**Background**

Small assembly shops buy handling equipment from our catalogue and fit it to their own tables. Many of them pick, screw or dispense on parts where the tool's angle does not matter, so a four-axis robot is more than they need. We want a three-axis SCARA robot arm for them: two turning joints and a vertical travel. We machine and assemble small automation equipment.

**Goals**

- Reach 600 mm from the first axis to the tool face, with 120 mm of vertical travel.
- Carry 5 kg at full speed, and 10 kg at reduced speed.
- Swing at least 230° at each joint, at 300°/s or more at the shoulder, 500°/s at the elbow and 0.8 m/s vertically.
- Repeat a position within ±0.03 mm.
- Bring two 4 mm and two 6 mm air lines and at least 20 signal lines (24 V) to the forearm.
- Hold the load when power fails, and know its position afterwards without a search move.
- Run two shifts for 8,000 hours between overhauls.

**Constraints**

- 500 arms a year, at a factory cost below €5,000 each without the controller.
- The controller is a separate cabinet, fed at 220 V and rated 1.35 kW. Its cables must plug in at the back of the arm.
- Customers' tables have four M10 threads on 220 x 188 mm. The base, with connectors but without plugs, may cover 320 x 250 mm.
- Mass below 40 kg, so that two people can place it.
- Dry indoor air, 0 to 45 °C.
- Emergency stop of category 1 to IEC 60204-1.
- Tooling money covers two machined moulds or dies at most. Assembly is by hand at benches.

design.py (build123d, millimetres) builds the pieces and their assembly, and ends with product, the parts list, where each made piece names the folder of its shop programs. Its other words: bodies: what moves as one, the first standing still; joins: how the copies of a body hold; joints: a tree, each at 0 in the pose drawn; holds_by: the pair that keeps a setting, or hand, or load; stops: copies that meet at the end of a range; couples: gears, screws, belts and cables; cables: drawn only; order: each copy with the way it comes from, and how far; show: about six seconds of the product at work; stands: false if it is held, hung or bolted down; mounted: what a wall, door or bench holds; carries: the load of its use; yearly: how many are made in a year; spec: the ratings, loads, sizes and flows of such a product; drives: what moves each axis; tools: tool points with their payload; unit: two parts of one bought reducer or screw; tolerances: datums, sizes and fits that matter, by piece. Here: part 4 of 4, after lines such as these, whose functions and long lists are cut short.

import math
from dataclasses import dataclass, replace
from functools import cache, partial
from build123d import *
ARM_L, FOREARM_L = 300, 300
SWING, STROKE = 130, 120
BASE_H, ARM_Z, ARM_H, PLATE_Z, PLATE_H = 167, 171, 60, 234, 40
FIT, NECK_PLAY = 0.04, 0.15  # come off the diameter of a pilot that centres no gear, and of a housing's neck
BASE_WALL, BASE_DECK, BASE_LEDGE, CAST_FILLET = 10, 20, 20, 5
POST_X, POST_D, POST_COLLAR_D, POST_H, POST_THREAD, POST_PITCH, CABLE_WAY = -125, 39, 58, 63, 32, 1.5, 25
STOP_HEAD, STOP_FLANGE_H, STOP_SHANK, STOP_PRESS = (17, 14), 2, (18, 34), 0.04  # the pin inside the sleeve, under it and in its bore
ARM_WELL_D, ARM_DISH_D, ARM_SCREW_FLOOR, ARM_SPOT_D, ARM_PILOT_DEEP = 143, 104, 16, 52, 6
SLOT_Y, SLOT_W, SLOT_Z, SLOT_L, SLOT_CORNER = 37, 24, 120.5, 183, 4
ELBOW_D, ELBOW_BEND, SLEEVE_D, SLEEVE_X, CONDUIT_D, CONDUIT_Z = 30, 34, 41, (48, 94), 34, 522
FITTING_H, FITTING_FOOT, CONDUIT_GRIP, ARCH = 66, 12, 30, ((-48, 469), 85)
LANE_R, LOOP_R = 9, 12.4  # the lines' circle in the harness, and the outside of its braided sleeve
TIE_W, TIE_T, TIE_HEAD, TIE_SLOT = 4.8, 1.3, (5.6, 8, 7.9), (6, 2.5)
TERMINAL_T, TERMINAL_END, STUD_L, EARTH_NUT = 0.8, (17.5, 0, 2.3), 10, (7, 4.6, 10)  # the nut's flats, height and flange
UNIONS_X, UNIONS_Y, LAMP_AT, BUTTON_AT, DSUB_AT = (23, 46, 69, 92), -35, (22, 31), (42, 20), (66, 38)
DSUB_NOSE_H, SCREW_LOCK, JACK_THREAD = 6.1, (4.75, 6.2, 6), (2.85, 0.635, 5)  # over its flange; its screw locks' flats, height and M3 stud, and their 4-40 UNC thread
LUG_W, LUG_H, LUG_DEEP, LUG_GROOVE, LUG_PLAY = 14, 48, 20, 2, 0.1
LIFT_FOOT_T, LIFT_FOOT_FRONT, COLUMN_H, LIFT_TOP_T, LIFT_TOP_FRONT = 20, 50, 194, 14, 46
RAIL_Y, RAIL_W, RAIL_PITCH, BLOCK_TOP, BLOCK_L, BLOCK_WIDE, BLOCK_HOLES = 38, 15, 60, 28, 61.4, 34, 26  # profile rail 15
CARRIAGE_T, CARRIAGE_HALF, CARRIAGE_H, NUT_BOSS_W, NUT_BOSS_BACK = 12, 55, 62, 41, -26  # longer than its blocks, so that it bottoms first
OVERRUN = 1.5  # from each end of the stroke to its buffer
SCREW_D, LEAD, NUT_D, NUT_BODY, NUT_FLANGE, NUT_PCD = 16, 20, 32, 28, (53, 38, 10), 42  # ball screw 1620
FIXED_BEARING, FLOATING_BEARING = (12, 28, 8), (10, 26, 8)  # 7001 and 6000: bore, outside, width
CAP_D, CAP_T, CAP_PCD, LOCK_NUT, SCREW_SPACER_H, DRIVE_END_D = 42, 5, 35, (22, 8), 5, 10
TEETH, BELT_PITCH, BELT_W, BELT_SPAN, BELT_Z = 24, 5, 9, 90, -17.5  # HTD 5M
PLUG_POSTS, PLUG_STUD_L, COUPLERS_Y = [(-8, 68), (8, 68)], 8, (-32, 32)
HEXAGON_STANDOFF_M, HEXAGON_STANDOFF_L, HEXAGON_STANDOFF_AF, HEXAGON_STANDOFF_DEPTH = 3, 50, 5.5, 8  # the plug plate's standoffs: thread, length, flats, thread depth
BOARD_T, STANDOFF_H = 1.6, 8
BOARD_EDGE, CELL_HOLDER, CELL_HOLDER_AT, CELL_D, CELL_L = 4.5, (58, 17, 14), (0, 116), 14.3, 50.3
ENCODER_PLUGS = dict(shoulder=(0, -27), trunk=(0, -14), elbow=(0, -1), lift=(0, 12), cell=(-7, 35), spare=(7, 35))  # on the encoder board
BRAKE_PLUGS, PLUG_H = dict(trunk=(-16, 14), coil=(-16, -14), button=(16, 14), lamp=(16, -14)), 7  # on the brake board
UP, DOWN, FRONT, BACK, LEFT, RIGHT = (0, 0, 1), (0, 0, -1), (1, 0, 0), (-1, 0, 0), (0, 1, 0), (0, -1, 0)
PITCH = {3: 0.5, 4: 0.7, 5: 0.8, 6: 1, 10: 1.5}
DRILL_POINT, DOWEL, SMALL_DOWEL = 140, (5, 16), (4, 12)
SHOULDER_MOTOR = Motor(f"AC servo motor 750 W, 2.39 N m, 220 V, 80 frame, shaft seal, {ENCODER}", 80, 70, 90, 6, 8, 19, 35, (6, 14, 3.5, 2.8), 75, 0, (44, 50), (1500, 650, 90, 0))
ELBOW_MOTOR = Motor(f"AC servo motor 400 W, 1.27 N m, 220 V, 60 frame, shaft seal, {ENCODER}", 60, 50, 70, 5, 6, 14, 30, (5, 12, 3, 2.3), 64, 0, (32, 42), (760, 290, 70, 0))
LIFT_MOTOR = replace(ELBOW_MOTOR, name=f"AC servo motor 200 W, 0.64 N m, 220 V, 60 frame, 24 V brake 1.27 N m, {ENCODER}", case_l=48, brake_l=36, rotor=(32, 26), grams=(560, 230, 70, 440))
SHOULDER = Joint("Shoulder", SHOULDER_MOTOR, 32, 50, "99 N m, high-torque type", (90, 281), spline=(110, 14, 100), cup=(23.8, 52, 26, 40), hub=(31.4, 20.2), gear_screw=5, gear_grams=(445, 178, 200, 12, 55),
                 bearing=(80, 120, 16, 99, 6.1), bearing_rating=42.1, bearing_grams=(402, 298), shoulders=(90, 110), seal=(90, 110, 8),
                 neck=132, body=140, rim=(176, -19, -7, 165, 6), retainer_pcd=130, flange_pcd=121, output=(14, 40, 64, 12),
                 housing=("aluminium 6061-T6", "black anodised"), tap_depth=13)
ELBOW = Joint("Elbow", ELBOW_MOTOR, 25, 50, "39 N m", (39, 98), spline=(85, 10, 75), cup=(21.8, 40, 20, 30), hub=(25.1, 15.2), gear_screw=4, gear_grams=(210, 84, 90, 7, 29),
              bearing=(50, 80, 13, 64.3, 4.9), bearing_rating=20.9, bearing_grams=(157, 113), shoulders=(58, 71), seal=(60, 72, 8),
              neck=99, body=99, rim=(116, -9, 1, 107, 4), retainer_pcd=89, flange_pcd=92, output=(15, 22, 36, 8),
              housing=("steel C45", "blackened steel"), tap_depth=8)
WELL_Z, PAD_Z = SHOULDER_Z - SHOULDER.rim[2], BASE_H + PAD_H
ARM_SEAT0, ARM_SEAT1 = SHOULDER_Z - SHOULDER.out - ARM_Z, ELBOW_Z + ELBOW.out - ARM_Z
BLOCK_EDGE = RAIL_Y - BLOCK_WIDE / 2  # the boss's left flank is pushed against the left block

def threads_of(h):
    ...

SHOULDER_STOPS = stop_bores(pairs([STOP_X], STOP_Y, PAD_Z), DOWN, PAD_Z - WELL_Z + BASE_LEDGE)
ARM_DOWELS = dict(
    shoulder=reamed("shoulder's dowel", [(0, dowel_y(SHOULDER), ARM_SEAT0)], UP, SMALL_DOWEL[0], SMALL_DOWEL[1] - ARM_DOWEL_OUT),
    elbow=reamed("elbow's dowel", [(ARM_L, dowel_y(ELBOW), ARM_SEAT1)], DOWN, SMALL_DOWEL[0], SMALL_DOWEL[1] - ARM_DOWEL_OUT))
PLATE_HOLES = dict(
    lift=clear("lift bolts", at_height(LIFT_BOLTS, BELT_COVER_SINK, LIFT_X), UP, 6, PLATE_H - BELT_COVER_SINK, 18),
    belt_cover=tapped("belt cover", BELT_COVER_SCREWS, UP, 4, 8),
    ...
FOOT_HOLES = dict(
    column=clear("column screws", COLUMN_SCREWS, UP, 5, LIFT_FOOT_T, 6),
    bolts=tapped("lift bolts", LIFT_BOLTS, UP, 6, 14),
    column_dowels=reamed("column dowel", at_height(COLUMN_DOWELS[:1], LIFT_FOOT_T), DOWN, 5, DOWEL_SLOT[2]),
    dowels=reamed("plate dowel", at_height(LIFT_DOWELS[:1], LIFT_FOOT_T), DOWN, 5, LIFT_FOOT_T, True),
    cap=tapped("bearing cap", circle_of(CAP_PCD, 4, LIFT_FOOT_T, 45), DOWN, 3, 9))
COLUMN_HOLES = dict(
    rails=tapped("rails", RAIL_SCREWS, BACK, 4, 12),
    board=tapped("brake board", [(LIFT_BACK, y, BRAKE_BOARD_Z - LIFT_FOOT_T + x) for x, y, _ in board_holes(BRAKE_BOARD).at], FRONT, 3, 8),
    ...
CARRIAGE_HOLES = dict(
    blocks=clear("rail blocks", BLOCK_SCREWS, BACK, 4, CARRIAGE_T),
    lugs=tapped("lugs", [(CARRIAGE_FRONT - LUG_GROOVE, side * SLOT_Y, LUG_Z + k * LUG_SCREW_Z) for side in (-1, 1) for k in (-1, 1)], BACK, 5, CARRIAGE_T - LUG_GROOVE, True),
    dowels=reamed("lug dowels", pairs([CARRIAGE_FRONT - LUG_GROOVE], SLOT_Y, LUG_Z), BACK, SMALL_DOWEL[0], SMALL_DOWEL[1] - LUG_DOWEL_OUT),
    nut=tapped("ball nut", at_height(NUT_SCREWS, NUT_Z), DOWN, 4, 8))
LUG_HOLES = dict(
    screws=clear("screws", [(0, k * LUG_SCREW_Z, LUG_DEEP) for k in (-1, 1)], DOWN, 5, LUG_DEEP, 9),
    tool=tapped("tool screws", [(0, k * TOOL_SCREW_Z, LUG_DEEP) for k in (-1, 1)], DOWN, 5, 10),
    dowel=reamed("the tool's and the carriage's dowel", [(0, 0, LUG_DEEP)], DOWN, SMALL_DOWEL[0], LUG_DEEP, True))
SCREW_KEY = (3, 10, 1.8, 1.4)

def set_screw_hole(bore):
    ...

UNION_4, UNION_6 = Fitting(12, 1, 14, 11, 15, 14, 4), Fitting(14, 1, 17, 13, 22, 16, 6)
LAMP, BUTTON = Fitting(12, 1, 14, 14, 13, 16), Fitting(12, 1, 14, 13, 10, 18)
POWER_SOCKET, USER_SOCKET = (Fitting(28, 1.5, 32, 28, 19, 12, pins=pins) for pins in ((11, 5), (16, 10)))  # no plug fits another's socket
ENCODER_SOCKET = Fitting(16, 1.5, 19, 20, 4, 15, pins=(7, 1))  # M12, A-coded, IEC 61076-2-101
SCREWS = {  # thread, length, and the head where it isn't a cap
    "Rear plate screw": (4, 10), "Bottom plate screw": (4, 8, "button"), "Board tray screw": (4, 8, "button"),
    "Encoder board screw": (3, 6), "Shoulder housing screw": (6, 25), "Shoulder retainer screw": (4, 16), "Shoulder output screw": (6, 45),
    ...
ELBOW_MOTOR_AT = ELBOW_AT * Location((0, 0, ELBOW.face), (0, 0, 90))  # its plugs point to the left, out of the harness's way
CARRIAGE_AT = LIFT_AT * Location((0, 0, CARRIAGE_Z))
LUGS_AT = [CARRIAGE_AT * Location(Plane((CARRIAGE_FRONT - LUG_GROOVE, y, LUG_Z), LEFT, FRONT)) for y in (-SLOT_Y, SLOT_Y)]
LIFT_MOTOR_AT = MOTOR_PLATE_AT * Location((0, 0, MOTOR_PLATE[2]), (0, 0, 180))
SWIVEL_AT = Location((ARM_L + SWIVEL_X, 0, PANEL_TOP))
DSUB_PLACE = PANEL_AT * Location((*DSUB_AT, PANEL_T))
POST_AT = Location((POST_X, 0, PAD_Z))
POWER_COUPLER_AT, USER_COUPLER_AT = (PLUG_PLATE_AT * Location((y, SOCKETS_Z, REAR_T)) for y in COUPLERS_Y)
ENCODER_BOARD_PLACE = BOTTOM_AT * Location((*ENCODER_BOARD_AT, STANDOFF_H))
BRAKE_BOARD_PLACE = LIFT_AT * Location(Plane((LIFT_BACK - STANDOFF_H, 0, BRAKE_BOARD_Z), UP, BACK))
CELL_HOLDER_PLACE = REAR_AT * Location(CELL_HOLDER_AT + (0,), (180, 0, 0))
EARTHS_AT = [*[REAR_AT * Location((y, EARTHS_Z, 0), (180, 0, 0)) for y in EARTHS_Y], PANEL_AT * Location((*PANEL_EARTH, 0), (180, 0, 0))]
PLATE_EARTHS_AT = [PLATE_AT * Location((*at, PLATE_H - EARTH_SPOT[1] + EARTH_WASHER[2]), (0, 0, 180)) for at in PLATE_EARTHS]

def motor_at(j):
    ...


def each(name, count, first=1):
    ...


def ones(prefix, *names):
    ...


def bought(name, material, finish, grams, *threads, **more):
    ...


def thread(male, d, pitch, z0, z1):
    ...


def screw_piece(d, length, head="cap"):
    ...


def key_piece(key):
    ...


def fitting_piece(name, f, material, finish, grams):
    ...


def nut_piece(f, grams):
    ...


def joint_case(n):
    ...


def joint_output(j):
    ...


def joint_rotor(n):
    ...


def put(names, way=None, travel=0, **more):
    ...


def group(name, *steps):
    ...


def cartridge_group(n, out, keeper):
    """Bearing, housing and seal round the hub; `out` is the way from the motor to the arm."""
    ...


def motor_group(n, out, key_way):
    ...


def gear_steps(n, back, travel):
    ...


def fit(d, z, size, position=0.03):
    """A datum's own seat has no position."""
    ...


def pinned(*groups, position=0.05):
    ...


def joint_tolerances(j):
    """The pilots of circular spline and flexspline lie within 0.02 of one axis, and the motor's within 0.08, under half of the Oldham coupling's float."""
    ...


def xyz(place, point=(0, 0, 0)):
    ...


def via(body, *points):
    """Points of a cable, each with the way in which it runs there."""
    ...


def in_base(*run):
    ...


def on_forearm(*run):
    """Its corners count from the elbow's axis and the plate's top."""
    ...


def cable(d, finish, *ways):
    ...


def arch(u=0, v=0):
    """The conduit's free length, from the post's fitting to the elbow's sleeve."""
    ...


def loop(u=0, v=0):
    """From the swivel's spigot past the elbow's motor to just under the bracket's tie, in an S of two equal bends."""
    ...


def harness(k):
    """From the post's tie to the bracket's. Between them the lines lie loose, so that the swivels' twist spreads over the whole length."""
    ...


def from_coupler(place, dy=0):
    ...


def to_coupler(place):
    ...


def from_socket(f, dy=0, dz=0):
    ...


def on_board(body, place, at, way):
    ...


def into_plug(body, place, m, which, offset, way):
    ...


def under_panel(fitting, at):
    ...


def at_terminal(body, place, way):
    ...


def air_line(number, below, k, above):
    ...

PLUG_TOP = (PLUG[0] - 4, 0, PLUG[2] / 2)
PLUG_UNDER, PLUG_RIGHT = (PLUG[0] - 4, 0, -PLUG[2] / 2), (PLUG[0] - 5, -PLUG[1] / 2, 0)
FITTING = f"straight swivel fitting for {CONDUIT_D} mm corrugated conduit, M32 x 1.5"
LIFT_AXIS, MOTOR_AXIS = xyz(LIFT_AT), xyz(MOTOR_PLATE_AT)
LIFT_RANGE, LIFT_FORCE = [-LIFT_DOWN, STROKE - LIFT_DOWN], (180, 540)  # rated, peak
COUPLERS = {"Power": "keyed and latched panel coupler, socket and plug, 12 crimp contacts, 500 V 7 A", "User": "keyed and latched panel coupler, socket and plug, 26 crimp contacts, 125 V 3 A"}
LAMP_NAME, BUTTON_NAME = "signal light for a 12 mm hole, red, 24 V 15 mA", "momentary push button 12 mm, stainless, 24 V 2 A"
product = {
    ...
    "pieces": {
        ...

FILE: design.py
        "Swivel circlip": bought("open retaining ring without lugs, 30 mm shaft, 1 thick, groove 28.6 x 1.1", "spring steel", "blackened steel", 2, flexible=True),
        "Motor pulley": bought(f"timing pulley HTD 5M, {TEETH} teeth, {BELT_W} mm belt, bore {LIFT_MOTOR.shaft}, keyway", "aluminium 6061", "aluminium", 42, *threads_of(set_screw_hole(LIFT_MOTOR.shaft))),
        "Driven pulley": bought(f"timing pulley HTD 5M, {TEETH} teeth, {BELT_W} mm belt, bore {DRIVE_END_D}, keyway", "aluminium 6061", "aluminium", 47, *threads_of(set_screw_hole(DRIVE_END_D))),
        "Lift belt": bought(f"timing belt round-tooth 5 mm, {BELT_W} wide, endless, 300 long, 60 teeth", "rubber", "black rubber", 9.2, flexible=True),
        "Motor pulley key": key_piece(LIFT_MOTOR.key), "Driven pulley key": key_piece(SCREW_KEY),
        "Conduit fitting": bought(FITTING, "PA6", "black plastic", 20, thread(True, POST_THREAD, POST_PITCH, 0, -11)), "Fitting sleeve": bought(FITTING, "PA6", "black plastic", 30),
        "Conduit elbow": bought("swivel elbow for 34 mm corrugated conduit, 30 mm spigot", "PA6", "black plastic", 70),
        "Power socket": fitting_piece(f"28 mm circular panel socket, keyed, {sum(POWER_SOCKET.pins)} pins, 500 V, 20 A on five and 10 A on the rest", POWER_SOCKET, "brass", "nickel", 65),
        "Rear user socket": fitting_piece(f"28 mm circular panel socket, keyed, {sum(USER_SOCKET.pins)} pins, 250 V 5 A", USER_SOCKET, "brass", "nickel", 65), "Rear socket nut": nut_piece(POWER_SOCKET, 7),
        "Encoder socket": fitting_piece(f"circular connector M12 A, {sum(ENCODER_SOCKET.pins)} pins, panel, front mount, 30 V, 2 A", ENCODER_SOCKET, "brass", "nickel", 21),
        "Encoder socket nut": nut_piece(ENCODER_SOCKET, 2.8),
        "Small air union": fitting_piece("push-in bulkhead union for 4 mm tube, 10 bar", UNION_4, "brass", "nickel", 16), "Small union nut": nut_piece(UNION_4, 1.5),
        "Large air union": fitting_piece("push-in bulkhead union for 6 mm tube, 10 bar", UNION_6, "brass", "nickel", 26), "Large union nut": nut_piece(UNION_6, 2.5),
        "Lamp": fitting_piece(LAMP_NAME, LAMP, "brass", "chrome", 14), "Lamp lens": bought(LAMP_NAME, "PC", "red plastic", 1),
        "Brake release button": fitting_piece(BUTTON_NAME, BUTTON, "stainless steel", "stainless steel", 14), "Button cap": bought(BUTTON_NAME, "stainless steel", "stainless steel", 1),
        "Panel nut": nut_piece(LAMP, 1.5),
        "User socket": bought("D-sub socket, 25 pins, 3 A", "PBT", "black plastic", 12),
        "D-sub screw lock": bought("hexagon female screw lock for D-sub, 4-40 UNC inside, M3 x 6 stud with a locking patch", "brass", "nickel", 1,
                                   thread(True, 3, PITCH[3], 0, -SCREW_LOCK[2]), thread(False, *JACK_THREAD[:2], SCREW_LOCK[1], SCREW_LOCK[1] - JACK_THREAD[2])),
        **{f"{name} cable tie": bought(f"black nylon harness tie, {TIE_W} wide, 220 N, tail cut off", "PA66", "black plastic", 1.45) for name in ("Post", "Bracket")},
        **{f"{name} coupler {half}": bought(sold, "PA66", "black plastic", 7) for name, sold in COUPLERS.items() for half in ("socket", "plug")},
        "Plug plate standoff": bought(f"hexagon standoff M3 x {HEXAGON_STANDOFF_L}, female-female, 5.5 across flats, brass", "brass", "brass", 10.38,
                                      thread(False, 3, PITCH[3], 0, HEXAGON_STANDOFF_DEPTH), thread(False, 3, PITCH[3], HEXAGON_STANDOFF_L, HEXAGON_STANDOFF_L - HEXAGON_STANDOFF_DEPTH)),
        "Earth washer": bought("serrated lock washer M4, DIN 6798 A, zinc plated", "spring steel", "zinc steel", 0.14),
        "Earth stud": bought(f"self-clinching flush-head stud M4 x {STUD_L}, hardened stainless, for sheet up to 92 HRB", "stainless steel 420", "stainless steel", 1, thread(True, 4, PITCH[4], 2, STUD_L)),
        "Cell holder stud": {"bought": f"STUD M3x{STUD_L}"}, "Plug plate stud": {"bought": f"STUD M3x{PLUG_STUD_L}"}, "Cell holder nut": {"bought": "ISO10511 M3"},
        "Earth nut": bought("serrated flange nut M4, class 8, zinc plated", "steel", "zinc steel", 1.46, thread(False, 4, PITCH[4], 0, EARTH_NUT[1])),
        "Earth terminal": bought("insulated ring terminal for M4 and 1.5 mm2 wire", "copper", "tin", 0.7),
        "Cell holder": bought("battery holder 1 x AA with spring contacts and leads", "PP", "black plastic", 7),
        "Backup cell": bought("lithium thionyl chloride primary cell ER14505, AA, 3.6 V 2.6 Ah", "steel", "purple plastic", 18),
        "Clinch standoff": {"bought": f"STANDOFF M3x{STANDOFF_H}"},
        "Hexagon standoff": bought(f"male-female hexagon standoff M3 x {STANDOFF_H} + 6", "brass", "nickel", 1.7, thread(True, 3, PITCH[3], 0, -6), thread(False, 3, PITCH[3], STANDOFF_H, STANDOFF_H - 6)),
        **{name: {"bought": "ISO2338 {}x{}".format(*size)} for name, size in (("Dowel", DOWEL), ("Arm dowel", SMALL_DOWEL), ("Lug dowel", SMALL_DOWEL))},
        **{name: screw_piece(*size) for name, size in SCREWS.items()}},
    "bodies": {
        "base": ["Base-1"],
        "shoulder rotor": joint_rotor("Shoulder"),
        "inner arm": ["Inner arm-1", "Arm cover-1", *each("Arm cover screw", 6), *each("Arm dowel", 2), *each("Keeper screw", 4), *joint_output(SHOULDER), *joint_output(ELBOW)],
        "forearm": ["Forearm plate-1", *joint_case("Elbow"), "Stop pin-3", "Stop sleeve-3", "Belt cover-1", *each("Belt cover screw", 6),
                    "Cover-1", "Rear cover-1", *each("Cover screw", 11), *each("Earth washer", 2), *each("Earth screw", 2),
                    "Harness bracket-1", *each("Bracket screw, thread lock", 2), "Bracket cable tie-1", "Earth stud-3", *each("Earth terminal", 3, 3), "Earth nut-3", *each("Panel post", 4), "Panel-1", *each("Panel screw", 4),
                    "Lamp-1", "Lamp lens-1", "Brake release button-1", "Button cap-1", *each("Panel nut", 2), "User socket-1", *each("D-sub screw lock", 2),
                    *[copy for name in ("Small air union", "Small union nut", "Large air union", "Large union nut") for copy in each(name, 2, 3)],
                    "Swivel socket-1", *each("Swivel screw", 4), *ones("Lift", "foot", "column", "top", "motor plate", "motor stator", "motor brake", "motor encoder", "belt"),
                    *each("Lift bolt", 4), *each("Lift foot screw", 4), *each("Lift top screw", 4), *each("Dowel", 4), *each("Buffer", 2), *each("Rail", 2), *each("Rail screw", 8),
                    *each("Fixed bearing outer ring", 2), "Floating bearing outer ring-1", "Bearing cap-1", *each("Bearing cap screw", 4), *each("Motor plate screw", 4), *each("Lift motor screw", 4),
                    "Tension block-1", *each("Tension block screw", 2), "Tension screw-1", *each("Hexagon standoff", 4), "Brake board-1", *each("Brake board screw", 4)],
        "elbow rotor": joint_rotor("Elbow"),
        "post swivel": ["Fitting sleeve-1"],
        "swivel": ["Conduit elbow-1", "Swivel circlip-1"],
        "lift rotor": ["Lift motor rotor-1", "Motor pulley-1", "Motor pulley key-1", "Pulley set screw-1"],
        "lift screw": ["Ball screw-1", *each("Fixed bearing inner ring", 2), "Floating bearing inner ring-1", "Lift spacer-1", "Lock nut-1", "Lift circlip-1", "Driven pulley-1", "Driven pulley key-1", "Pulley set screw-2"],
        "carriage": ["Carriage-1", *each("Rail block", 2), *each("Carriage screw", 8), "Ball nut-1", *each("Ball nut screw", 4), *each("Lug dowel", 2), *each("Tool lug", 2), *each("Lug screw", 4)]},
    "joins": [
        *[[f"Stop sleeve-{k}", f"Stop pin-{k}", "press"] for k in (1, 2, 3)], *[[f"Stop pin-{k}", "Base-1" if k < 3 else "Forearm plate-1", "press"] for k in (1, 2, 3)],
        ["Buffer-1", "Lift foot-1", "glue"], ["Buffer-2", "Lift top-1", "glue"],
        # The dowels are only a light drive fit, m6 in H7, and a blind hole under each keeps it from falling out
        *[[f"Dowel-{k + 1}", "Forearm plate-1" if k < 2 else "Lift column-1", "press"] for k in range(4)],
        *[[dowel, host, "press"] for name, host in (("Arm dowel", "Inner arm-1"), ("Lug dowel", "Carriage-1")) for dowel in each(name, 2)],
        *[[standoff, "Board tray-1", "press"] for standoff in each("Clinch standoff", 4)],
        *[[f"{n} shaft seal-1", f"{n} retainer-1", "press"] for n in ("Shoulder", "Elbow")],
        *[[stud, "Rear plate-1", "press"] for stud in each("Earth stud", 2) + each("Cell holder stud", 2) + each("Plug plate stud", 2)], ["Earth stud-3", "Panel-1", "press"],
        ["Post cable tie-1", "Conduit post-1", "tie"], ["Bracket cable tie-1", "Harness bracket-1", "tie"],
        ["Backup cell-1", "Cell holder-1", "snap"]],
    "joints": [
        {"name": "shoulder", "type": "hinge", "on": "base", "moves": "inner arm", "at": [0, 0, ARM_Z], "axis": UP, "range": [-SWING, SWING]},
        {"name": "elbow", "type": "hinge", "on": "inner arm", "moves": "forearm", "at": [ARM_L, 0, PLATE_Z], "axis": UP, "range": [-SWING, SWING]},
        {"name": "lift", "type": "slide", "on": "forearm", "moves": "carriage", "at": xyz(CARRIAGE_AT), "axis": UP, "range": LIFT_RANGE},
        {"name": "shoulder rotor", "type": "hinge", "on": "base", "moves": "shoulder rotor", "at": xyz(motor_at(SHOULDER)), "axis": UP},
        {"name": "elbow rotor", "type": "hinge", "on": "forearm", "moves": "elbow rotor", "at": xyz(motor_at(ELBOW)), "axis": UP},
        {"name": "lift screw", "type": "hinge", "on": "forearm", "moves": "lift screw", "at": LIFT_AXIS, "axis": UP},
        {"name": "lift rotor", "type": "hinge", "on": "forearm", "moves": "lift rotor", "at": MOTOR_AXIS, "axis": UP},
        # The two swivels have no stops: the conduit turns them, and their ranges are what it asks over shoulder and elbow
        {"name": "conduit swivel", "type": "hinge", "on": "forearm", "moves": "swivel", "at": xyz(SWIVEL_AT), "axis": UP, "range": [-160, 160], "holds_by": "load"},
        {"name": "post swivel", "type": "hinge", "on": "base", "moves": "post swivel", "at": xyz(POST_AT, (0, 0, POST_H + FITTING_FOOT)), "axis": UP, "range": [-110, 110], "holds_by": "load"}],
    # The controller ends each range. The shoulder meets rubber at 130.9 degrees and its stop pin at 131.9, the elbow at 131.7 and 133.5.
    # The rubber takes a slow overrun. One at rated load and full speed brings 124 J to the shoulder, the rotor's included; the pin and its seat give way
    # at about 45 kN and have 3.9 mm, or 175 J, before the arm would reach the conduit post at 133.9 degrees. Pin and gear set are renewed after such a crash.
    # The lift meets its buffers after OVERRUN, and its carriage bottoms on foot or top plate before a rail block or a lug touches anything.
    "stops": [*[{"joint": "shoulder", "at": side * 130.9, "between": ["Inner arm-1", f"Stop sleeve-{k}"]} for k, side in ((1, -1), (2, 1))],
              *[{"joint": "elbow", "at": side * 131.7, "between": ["Stop sleeve-3", "Inner arm-1"]} for side in (-1, 1)],
              {"joint": "lift", "at": LIFT_RANGE[0] - OVERRUN, "between": ["Carriage-1", "Buffer-1"]}, {"joint": "lift", "at": LIFT_RANGE[1] + OVERRUN, "between": ["Carriage-1", "Buffer-2"]}],
    "couples": [
        {"follows": "shoulder rotor", "drive": "shoulder", "ratio": -SHOULDER.ratio, "between": ["Shoulder wave generator-1", "Shoulder flexspline-1"], "unit": True},
        {"follows": "elbow rotor", "drive": "elbow", "ratio": ELBOW.ratio, "between": ["Elbow wave generator-1", "Elbow flexspline-1"], "unit": True},
        {"follows": "lift screw", "drive": "lift", "ratio": -360 / LEAD, "between": ["Ball screw-1", "Ball nut-1"], "unit": True},
        {"follows": "lift rotor", "drive": "lift screw", "between": ["Motor pulley-1", "Driven pulley-1"], "belt": "Lift belt-1"}],
    # The shoulder's rated torque is its motor's through the gear at 75 %, the other torques are the gears' ratings, and the lift's forces are its motor's.
    # Full speed is 3,125 rpm at the shoulder and 5,000 at the elbow, whose sets bear 4,800 and 5,600 in grease, and 3,000 at the lift.
    "drives": [
        {"joint": "shoulder", "by": ones("Shoulder motor", "stator", "rotor"), "rated": SHOULDER.torque[0], "peak": SHOULDER.torque[1], "speed": 375},
        {"joint": "elbow", "by": ones("Elbow motor", "stator", "rotor"), "rated": ELBOW.torque[0], "peak": ELBOW.torque[1], "speed": 600},
        {"joint": "lift", "by": ones("Lift motor", "stator", "rotor"), "rated": LIFT_FORCE[0], "peak": LIFT_FORCE[1], "speed": 1000, "brake": True}],
    "tools": [{"on": "Tool lug-1", "at": xyz(LUGS_AT[0], (SLOT_Y, 0, LUG_DEEP)), "payload_kg": 5}],
    # Electrics. The cabinet (220 V AC, 1.35 kW) holds the three servo drives and the 24 V supply, each with its fuse, and the stop circuit.
    # That gives a category 1 stop (IEC 60204-1): the drives brake at their peak torque, the shoulder within 0.15 s and 30 degrees, and only then is the
    # torque taken off and the lift's brake let close. Without power, each drive's dynamic brake shorts its motor. The cabinet's cables end at the three rear sockets.
    # - Motor power, 220 V three-phase with earth, from the drives by the power socket, each to its motor's plug: shoulder 4.8 A on 4 x 1 mm2,
    #   and by the power coupler elbow 2.8 A and lift 1.6 A on 4 x 0.5 mm2. The drives hold the peaks to 15, 5.7 and 4.8 A, which give the peak ratings above.
    # - 24 V, 0.35 A, by the power socket and coupler to the brake board: the cabinet's brake relay and the release button feed the 7 W brake
    #   coil through diodes, and the servo-on output feeds the lamp.
    # - 5 V, 0.45 A, from the drives by the encoder socket to the encoder board, and on with an RS-485 pair to each of the three encoders.
    # - 3.6 V, 0.1 mA, from the backup cell through a diode and a resistor on the encoder board to the three encoders' turn counters.
    # - User signals, 24 V 1 A a pin, from the rear user socket by the user coupler to the D-sub on the panel; four air lines, 6 bar, from union to union.
    # - Protective earth from the power socket to a stud on the rear plate, from a second stud there to a bare spot on the forearm plate,
    #   and by a strap from a second such spot to the panel's stud. The earth screws get no thread lock.
    "cables": [
        cable(CONDUIT_D, "black rubber", arch()),  # corrugated nylon conduit, drawn smooth
        cable(2 * LOOP_R, "black plastic", loop()),  # slippery braided sleeve round all eleven lines, from inside the spigot through the bracket's tie
        cable(7, "orange plastic", from_socket(POWER_SOCKET, 0, -7), in_base(14, [(-107, -35, 33), (0, -59, 29), (-1, -61, 80), (-48, -57, 74)], 28),
              into_plug("base", motor_at(SHOULDER), SHOULDER_MOTOR, "power", PLUG_UNDER, DOWN)),
        cable(8, "orange plastic", from_socket(POWER_SOCKET, 2, 1), to_coupler(POWER_COUPLER_AT)),
        cable(6, "orange plastic", from_coupler(POWER_COUPLER_AT, 8), in_base(25, [(-57, 9, 103)], 28), harness(2), on_forearm(22, [(87, 50, 27), (77, 40, 86)], 43),
              into_plug("forearm", ELBOW_MOTOR_AT, ELBOW_MOTOR, "power", PLUG_RIGHT, BACK)),
        cable(6, "orange plastic", from_coupler(POWER_COUPLER_AT, -7), in_base(18, [(-57, -33, 92)], 42), harness(4), on_forearm(25, [(82, 49, 19), (121, 56, 72)], 23),
              into_plug("forearm", LIFT_MOTOR_AT, LIFT_MOTOR, "power", PLUG_TOP, DOWN)),
        cable(4, "grey plastic", from_coupler(POWER_COUPLER_AT), in_base(25, [(-54, -48, 102)], 30), harness(7), on_forearm(16, [(79, -38, 33), (81, -26, 122), (132, 10, 149)], 25),
              on_board("forearm", BRAKE_BOARD_PLACE, BRAKE_PLUGS["trunk"], FRONT)),
        cable(4, "grey plastic", on_board("forearm", BRAKE_BOARD_PLACE, BRAKE_PLUGS["coil"], BACK), via("forearm", (xyz(LIFT_MOTOR_AT, (40, 14, 112)), DOWN)),
              into_plug("forearm", LIFT_MOTOR_AT, LIFT_MOTOR, "brake", Vector(PLUG_TOP) + (0, 4, 0), DOWN)),
        cable(3, "grey plastic", on_board("forearm", BRAKE_BOARD_PLACE, BRAKE_PLUGS["button"], BACK), on_forearm(22, [(111, 20, 143)], 12), under_panel(BUTTON, BUTTON_AT)),
        cable(3, "grey plastic", on_board("forearm", BRAKE_BOARD_PLACE, BRAKE_PLUGS["lamp"], BACK), on_forearm(19, [(111, 27, 131)], 18), under_panel(LAMP, LAMP_AT)),
        cable(7, "green plastic", from_socket(ENCODER_SOCKET), in_base(9, [(-62, -12, 7), (-44, 16, 57)], 52), on_board("base", ENCODER_BOARD_PLACE, ENCODER_PLUGS["trunk"], DOWN)),
        cable(5, "green plastic", on_board("base", ENCODER_BOARD_PLACE, ENCODER_PLUGS["shoulder"], UP), in_base(19, [(-74, -53, 38), (-57, -49, 23)], 19),
              into_plug("base", motor_at(SHOULDER), SHOULDER_MOTOR, "encoder", PLUG_RIGHT, LEFT)),
        cable(5, "green plastic", on_board("base", ENCODER_BOARD_PLACE, ENCODER_PLUGS["elbow"], UP), in_base(6, [(-82, 14, 59), (-93, 23, 101)], 14), harness(1),
              on_forearm(20, [(56, 40, 26), (56, 28, 113)], 28), into_plug("forearm", ELBOW_MOTOR_AT, ELBOW_MOTOR, "encoder", PLUG_RIGHT, BACK)),
        cable(5, "green plastic", on_board("base", ENCODER_BOARD_PLACE, ENCODER_PLUGS["lift"], UP), in_base(11, [(-88, 14, 52), (-98, 20, 92)], 28), harness(3),
              on_forearm(18, [(90, 40, 30), (93, 37, 99)], 18), into_plug("forearm", LIFT_MOTOR_AT, LIFT_MOTOR, "encoder", PLUG_RIGHT, RIGHT)),
        cable(2.5, "red plastic", via("base", (xyz(CELL_HOLDER_PLACE, (-CELL_HOLDER[0] / 2 + 2, 0, CELL_HOLDER[2])), FRONT)),
              in_base(24, [(-89, 53, 112), (-25, 58, 87), (-24, 58, 40), (-76, 35, 33)], 9), on_board("base", ENCODER_BOARD_PLACE, ENCODER_PLUGS["cell"], DOWN)),
        cable(7, "grey plastic", from_socket(USER_SOCKET), to_coupler(USER_COUPLER_AT)),
        cable(7, "grey plastic", from_coupler(USER_COUPLER_AT), in_base(26, [(-47, 34, 100)], 36), harness(None), on_forearm(34, [(80, 55, 12), (77, 49, 99)], 31),
              via("forearm", (xyz(DSUB_PLACE, (0, 0, -10)), UP))),
        cable(3, "yellow plastic", from_socket(POWER_SOCKET, -3, 7), in_base(12, [(-133, -51, 75), (-143, -52, 92)], 9), at_terminal("base", EARTHS_AT[0], LEFT)),
        cable(3, "yellow plastic", at_terminal("base", EARTHS_AT[1], RIGHT), in_base(11, [(-136, -7, 92), (-91, 34, 93), (-12, 54, 75), (-14, 65, 94), (-89, 41, 105)], 45), harness(5),
              on_forearm(33, [(65, -18, 14)], 12), at_terminal("forearm", PLATE_EARTHS_AT[0], FRONT)),
        cable(3, "yellow plastic", at_terminal("forearm", EARTHS_AT[2], FRONT), on_forearm(12, [(9, -45, 125), (-26, -43, 115), (-26, -43, 64), (20, -48, 55), (55, -34, 23)], 8), at_terminal("forearm", PLATE_EARTHS_AT[1], FRONT)),
        air_line(0, in_base(92, [(-62, -39, 125)], 26), 0, on_forearm(18, [(54, -36, 28), (49, -36, 71)], 30)),
        air_line(1, in_base(89, [(-65, -47, 117)], 18), 9, on_forearm(16, [(60, -33, 33), (60, -36, 91)], 23)),
        air_line(2, in_base(84, [(-73, -35, 116)], 30), 8, on_forearm(20, [(71, -49, 25), (69, -48, 90)], 25)),
        air_line(3, in_base(74, [(-73, -11, 104)], 39), 6, on_forearm(26, [(82, -46, 19), (87, -47, 91)], 25))],
    # Service: the cover lifts right off once its ten screws and the dowelled lugs are out, and every line stays connected. The rear plate draws
    # 100 mm off on its lines' service loops, for the cell, the couplers, the unions and the encoder board's plugs; the earth wire's loop is the longest.
    # The encoder board stays in the base on its tray, so that the cell keeps feeding the encoders. The shoulder's motor and gear set come out through
    # the hatch under the foot, and the elbow's from under the panel, with the links left joined. The belt is behind a screwed plate.
    # The joints need no care between overhauls; each gets new grease when its motor is drawn, after 10,000 hours.
    # Zero: the shoulder has its two marks. A 5 mm gauge pin sets the elbow through the plate's rear block, and the lift through the column's back.
    # The harness is made and tested on the bench with panel, swivel and conduit. Its crimped contacts pass the post, and are then latched into their plugs.
    # The base lies foot upward while the shoulder's gear set goes in, so that shim, flexspline and washer drop onto the hub's pilot. Both sets are greased as they go in.
    # The board's tray is screwed in before the harness. The plugs in the base are then made through rear window and hatch, and the bare bottom plate goes on last.
    # The carriage is pushed against the left block. The nut's screws are tightened with the carriage run down, and the top plate's with it run up.
    # The belt is endless, and is slipped over the flanges with the motor slid in
    "order": [
        cartridge_group("Shoulder", UP, 1), motor_group("Shoulder", UP, BACK), cartridge_group("Elbow", DOWN, 3), motor_group("Elbow", DOWN, FRONT),
        group("bearing foot", put("Lift foot-1"), put("Buffer-1", UP, 15),
              put(["Fixed bearing outer ring-1", "Fixed bearing inner ring-1"], UP, 30), put(["Fixed bearing outer ring-2", "Fixed bearing inner ring-2"], UP, 30),
              put("Bearing cap-1", UP, 15), put(each("Bearing cap screw", 4), UP, 25)),
        group("top plate", put("Lift top-1"), put("Buffer-2", DOWN, 15)),
        group("carriage", put("Carriage-1"), put(each("Lug dowel", 2), FRONT, 15)),
        group("lift", put("Lift column-1"), put(each("Dowel", 2, 3), DOWN, 20), put(each("Rail", 2), FRONT, 30), put(each("Rail screw", 8), FRONT, 35), put(each("Rail block", 2), UP, 140),
              put("@carriage", FRONT, 70), put(each("Carriage screw", 8), FRONT, 30), put(["Ball screw-1", "Ball nut-1"], UP, 260),
              put("@bearing foot", DOWN, 80), put(each("Lift foot screw", 4), DOWN, 40), put("Lift spacer-1", DOWN, 50), put("Lock nut-1", DOWN, 40), put(each("Ball nut screw", 4), UP, 110),
              put("Driven pulley key-1", FRONT, 10), put("Driven pulley-1", DOWN, 30), put("Pulley set screw-2", RIGHT, 20),
              put("@top plate", UP, 30), put(ones("Floating bearing", "outer ring", "inner ring"), UP, 20), put("Lift circlip-1", UP, 15), put(each("Lift top screw", 4), UP, 35),
              put(each("Hexagon standoff", 4), BACK, 20), put("Brake board-1", BACK, 15), put(each("Brake board screw", 4), BACK, 15)),
        group("lift motor", put(ones("Lift motor", "stator", "rotor", "brake", "encoder")), put("Lift motor plate-1", DOWN, 45), put(each("Lift motor screw", 4), UP, 120),
              put("Motor pulley key-1", BACK, 12), put("Motor pulley-1", DOWN, 30), put("Pulley set screw-1", RIGHT, 20)),
        group("swivel", put("Swivel socket-1"), put("Conduit elbow-1", UP, 60), put("Swivel circlip-1", DOWN, 12)),
        group("panel", put("Panel-1"), put("Earth stud-3", UP, 15), put("Earth terminal-3", DOWN, 15), put("Earth nut-3", DOWN, 15),
              put([*each("Small air union", 2, 3), *each("Large air union", 2, 3)], UP, 30), put([*each("Small union nut", 2, 3), *each("Large union nut", 2, 3)], DOWN, 25),
              put(["Lamp-1", "Lamp lens-1"], UP, 30), put(["Brake release button-1", "Button cap-1"], UP, 30), put(each("Panel nut", 2), DOWN, 25),
              put("User socket-1", UP, 20), put(each("D-sub screw lock", 2), UP, 15), put("@swivel", UP, 30), put(each("Swivel screw", 4), UP, 25)),
        group("plug plate", put("Plug plate-1"), put(["Power coupler socket-1", "User coupler socket-1"], FRONT, 25), put(each("Coupler screw", 4), FRONT, 15)),
        group("rear plate", put("Rear plate-1"), put([*each("Earth stud", 2), *each("Cell holder stud", 2), *each("Plug plate stud", 2)], BACK, 15),
              put(["Power socket-1", "Rear user socket-1", "Encoder socket-1"], BACK, 30), put([*each("Rear socket nut", 2), "Encoder socket nut-1"], FRONT, 25),
              put([*each("Small air union", 2), *each("Large air union", 2)], BACK, 30), put([*each("Small union nut", 2), *each("Large union nut", 2)], FRONT, 25),
              put(each("Earth terminal", 2), FRONT, 20), put(each("Earth nut", 2), FRONT, 20), put("Cell holder-1", FRONT, 25), put(each("Cell holder nut", 2), FRONT, 25), put("Backup cell-1", FRONT, 25),
              put(each("Plug plate standoff", 2), FRONT, 15), put("@plug plate", FRONT, 20), put(each("Plug plate screw", 2), FRONT, 15), put(["Power coupler plug-1", "User coupler plug-1"], FRONT, 20)),
        group("board tray", put("Board tray-1"), put(each("Clinch standoff", 4), DOWN, 15), put("Encoder board-1", UP, 15), put(each("Encoder board screw", 4), UP, 15)),
        group("arm", put("Inner arm-1"), put("Arm dowel-1", DOWN, 50), put("Arm dowel-2", UP, 20)),
        put("Base-1"), put(each("Stop pin", 2), UP, 45), put(each("Stop sleeve", 2), UP, 25), put("@Shoulder cartridge", UP, 70), put(each("Shoulder housing screw", 8), UP, 70),
        put("@arm", UP, 50), put(each("Shoulder output screw", 12), DOWN, 220), *gear_steps("Shoulder", DOWN, 190), put("@board tray", DOWN, 30), put(each("Board tray screw", 4), DOWN, 20),
        put("Conduit post-1", UP, 45), put(["Conduit fitting-1", "Fitting sleeve-1"], UP, 30),
        group("forearm", put("Forearm plate-1"), put("Stop pin-3", DOWN, 45), put("Stop sleeve-3", DOWN, 25),
              put("@Elbow cartridge", UP, 70), put(each("Elbow housing screw", 8), UP, 50), *gear_steps("Elbow", UP, 90),
              put(each("Dowel", 2), UP, 20), put("@lift", UP, 50), put(each("Lift bolt", 4), DOWN, 60), put("Tension block-1", UP, 20), put(each("Tension block screw", 2), UP, 25),
              put("@lift motor", UP, 50), put("Lift belt-1", in_place="wound"), put("Tension screw-1", BACK, 28), put(each("Motor plate screw", 4), UP, 30),
              put("Belt cover-1", DOWN, 15), put(each("Belt cover screw", 6), DOWN, 20),
              put("Harness bracket-1", UP, 30), put(each("Bracket screw, thread lock", 2), UP, 25)),
        put("@forearm", UP, 40), put(each("Elbow output screw", 8), DOWN, 80), put("Arm cover-1", DOWN, 2.5), put(each("Arm cover screw", 6), DOWN, 15),
        put(each("Earth washer", 2), UP, 15), put(each("Earth terminal", 2, 4), UP, 15), put(each("Earth screw", 2), UP, 20),
        put(each("Panel post", 4), UP, 30), put("@panel", UP, 40), put(each("Panel screw", 4), UP, 20), put(["Post cable tie-1", "Bracket cable tie-1"], in_place="tied"),
        put("Rear cover-1", path=[[0, 0, 15], [-50, 0, 0]]), put("Cover screw-11", BACK, 30),
        put("Cover-1", UP, 290), put(each("Cover screw", 4), RIGHT, 15), put(each("Cover screw", 4, 5), LEFT, 15), put(each("Cover screw", 2, 9), FRONT, 15),
        put(each("Tool lug", 2), FRONT, 30), put(each("Lug screw", 4), FRONT, 35),
        put("@rear plate", BACK, 100), put(each("Rear plate screw", 6), BACK, 20), put("Bottom plate-1", DOWN, 30), put(each("Bottom plate screw", 4), DOWN, 20)],
    "show": [
        {"move": {"shoulder": -55, "elbow": -70, "post swivel": -40, "conduit swivel": 85, "lift": 50}, "seconds": 1.2},
        {"move": {"lift": -58}, "seconds": 0.5}, {"move": {"lift": 50}, "seconds": 0.5},
        {"move": {"shoulder": 80, "elbow": 65, "post swivel": 59, "conduit swivel": -86}, "seconds": 1.6},
        {"move": {"lift": -58}, "seconds": 0.5}, {"move": {"lift": 50}, "seconds": 0.5},
        {"move": {"shoulder": 0, "elbow": 0, "post swivel": 0, "conduit swivel": 0, "lift": 0}, "seconds": 1.2}],

    "tolerances": {
        **joint_tolerances(SHOULDER), **joint_tolerances(ELBOW),
        "Base": {"features": [fit(SHOULDER.neck, WELL_Z - BASE_LEDGE / 2, "H8", 0.1), *pinned(SHOULDER_STOPS, position=0.2)]},
        "Stop pin": {"features": [fit(STOP_SHANK[0] + STOP_PRESS, -STOP_SHANK[1] / 2, "h6")]},
        "Bearing cap": {"features": [fit(FIXED_BEARING[1] - FIT, -0.4, "h8")]},
        "Forearm plate": {"features": [fit(ELBOW.body, PLATE_H / 2, "H7", 0.05), *pinned(PLATE_HOLES["dowels"], PLATE_HOLES["zero"]), *pinned(PLATE_HOLES["stop"], position=0.2)]},
        "Lift foot": {"features": [fit(FIXED_BEARING[1], LIFT_FOOT_T / 2, "H7"), *pinned(FOOT_HOLES["dowels"], FOOT_HOLES["column_dowels"])]},
        "Lift column": {"features": pinned(COLUMN_HOLES["foot_dowels"], COLUMN_HOLES["zero"])},
        "Carriage": {"datums": [[BLOCK_TOP, RAIL_Y, 0], [NUT_BOSS_BACK + 4, BLOCK_EDGE, 0]], "features": pinned(CARRIAGE_HOLES["dowels"], position=0.02)},
        "Tool lug": {"features": pinned(LUG_HOLES["dowel"])},
        "Inner arm": {"features": [fit(SHOULDER.output[1], ARM_SEAT0 + ARM_PILOT_DEEP / 2, "H7", 0.05), {**fit(ELBOW.output[1], 0, "H7", 0.05), "at": [ARM_L, 0, ARM_SEAT1 - 3]},
                                   *pinned(*ARM_DOWELS.values())]},
        "Lift top": {"features": [fit(FLOATING_BEARING[1], LIFT_TOP_T / 2, "H7")]}},
    "carries": [{"on": each("Tool lug", 2), "newtons": 100}],  # the greatest payload, 10 kg
    "stands": False,
    "mounted": ["Base-1"],
    "spec": {"grams": 35000, "volts": 220, "watts": 1350, "celsius": [0, 45],
             "loads": [{"joint": "shoulder", "newton_metres": 304}, {"joint": "elbow", "newton_metres": ELBOW.torque[1]}, {"joint": "lift", "newtons": LIFT_FORCE[1]}]},
}
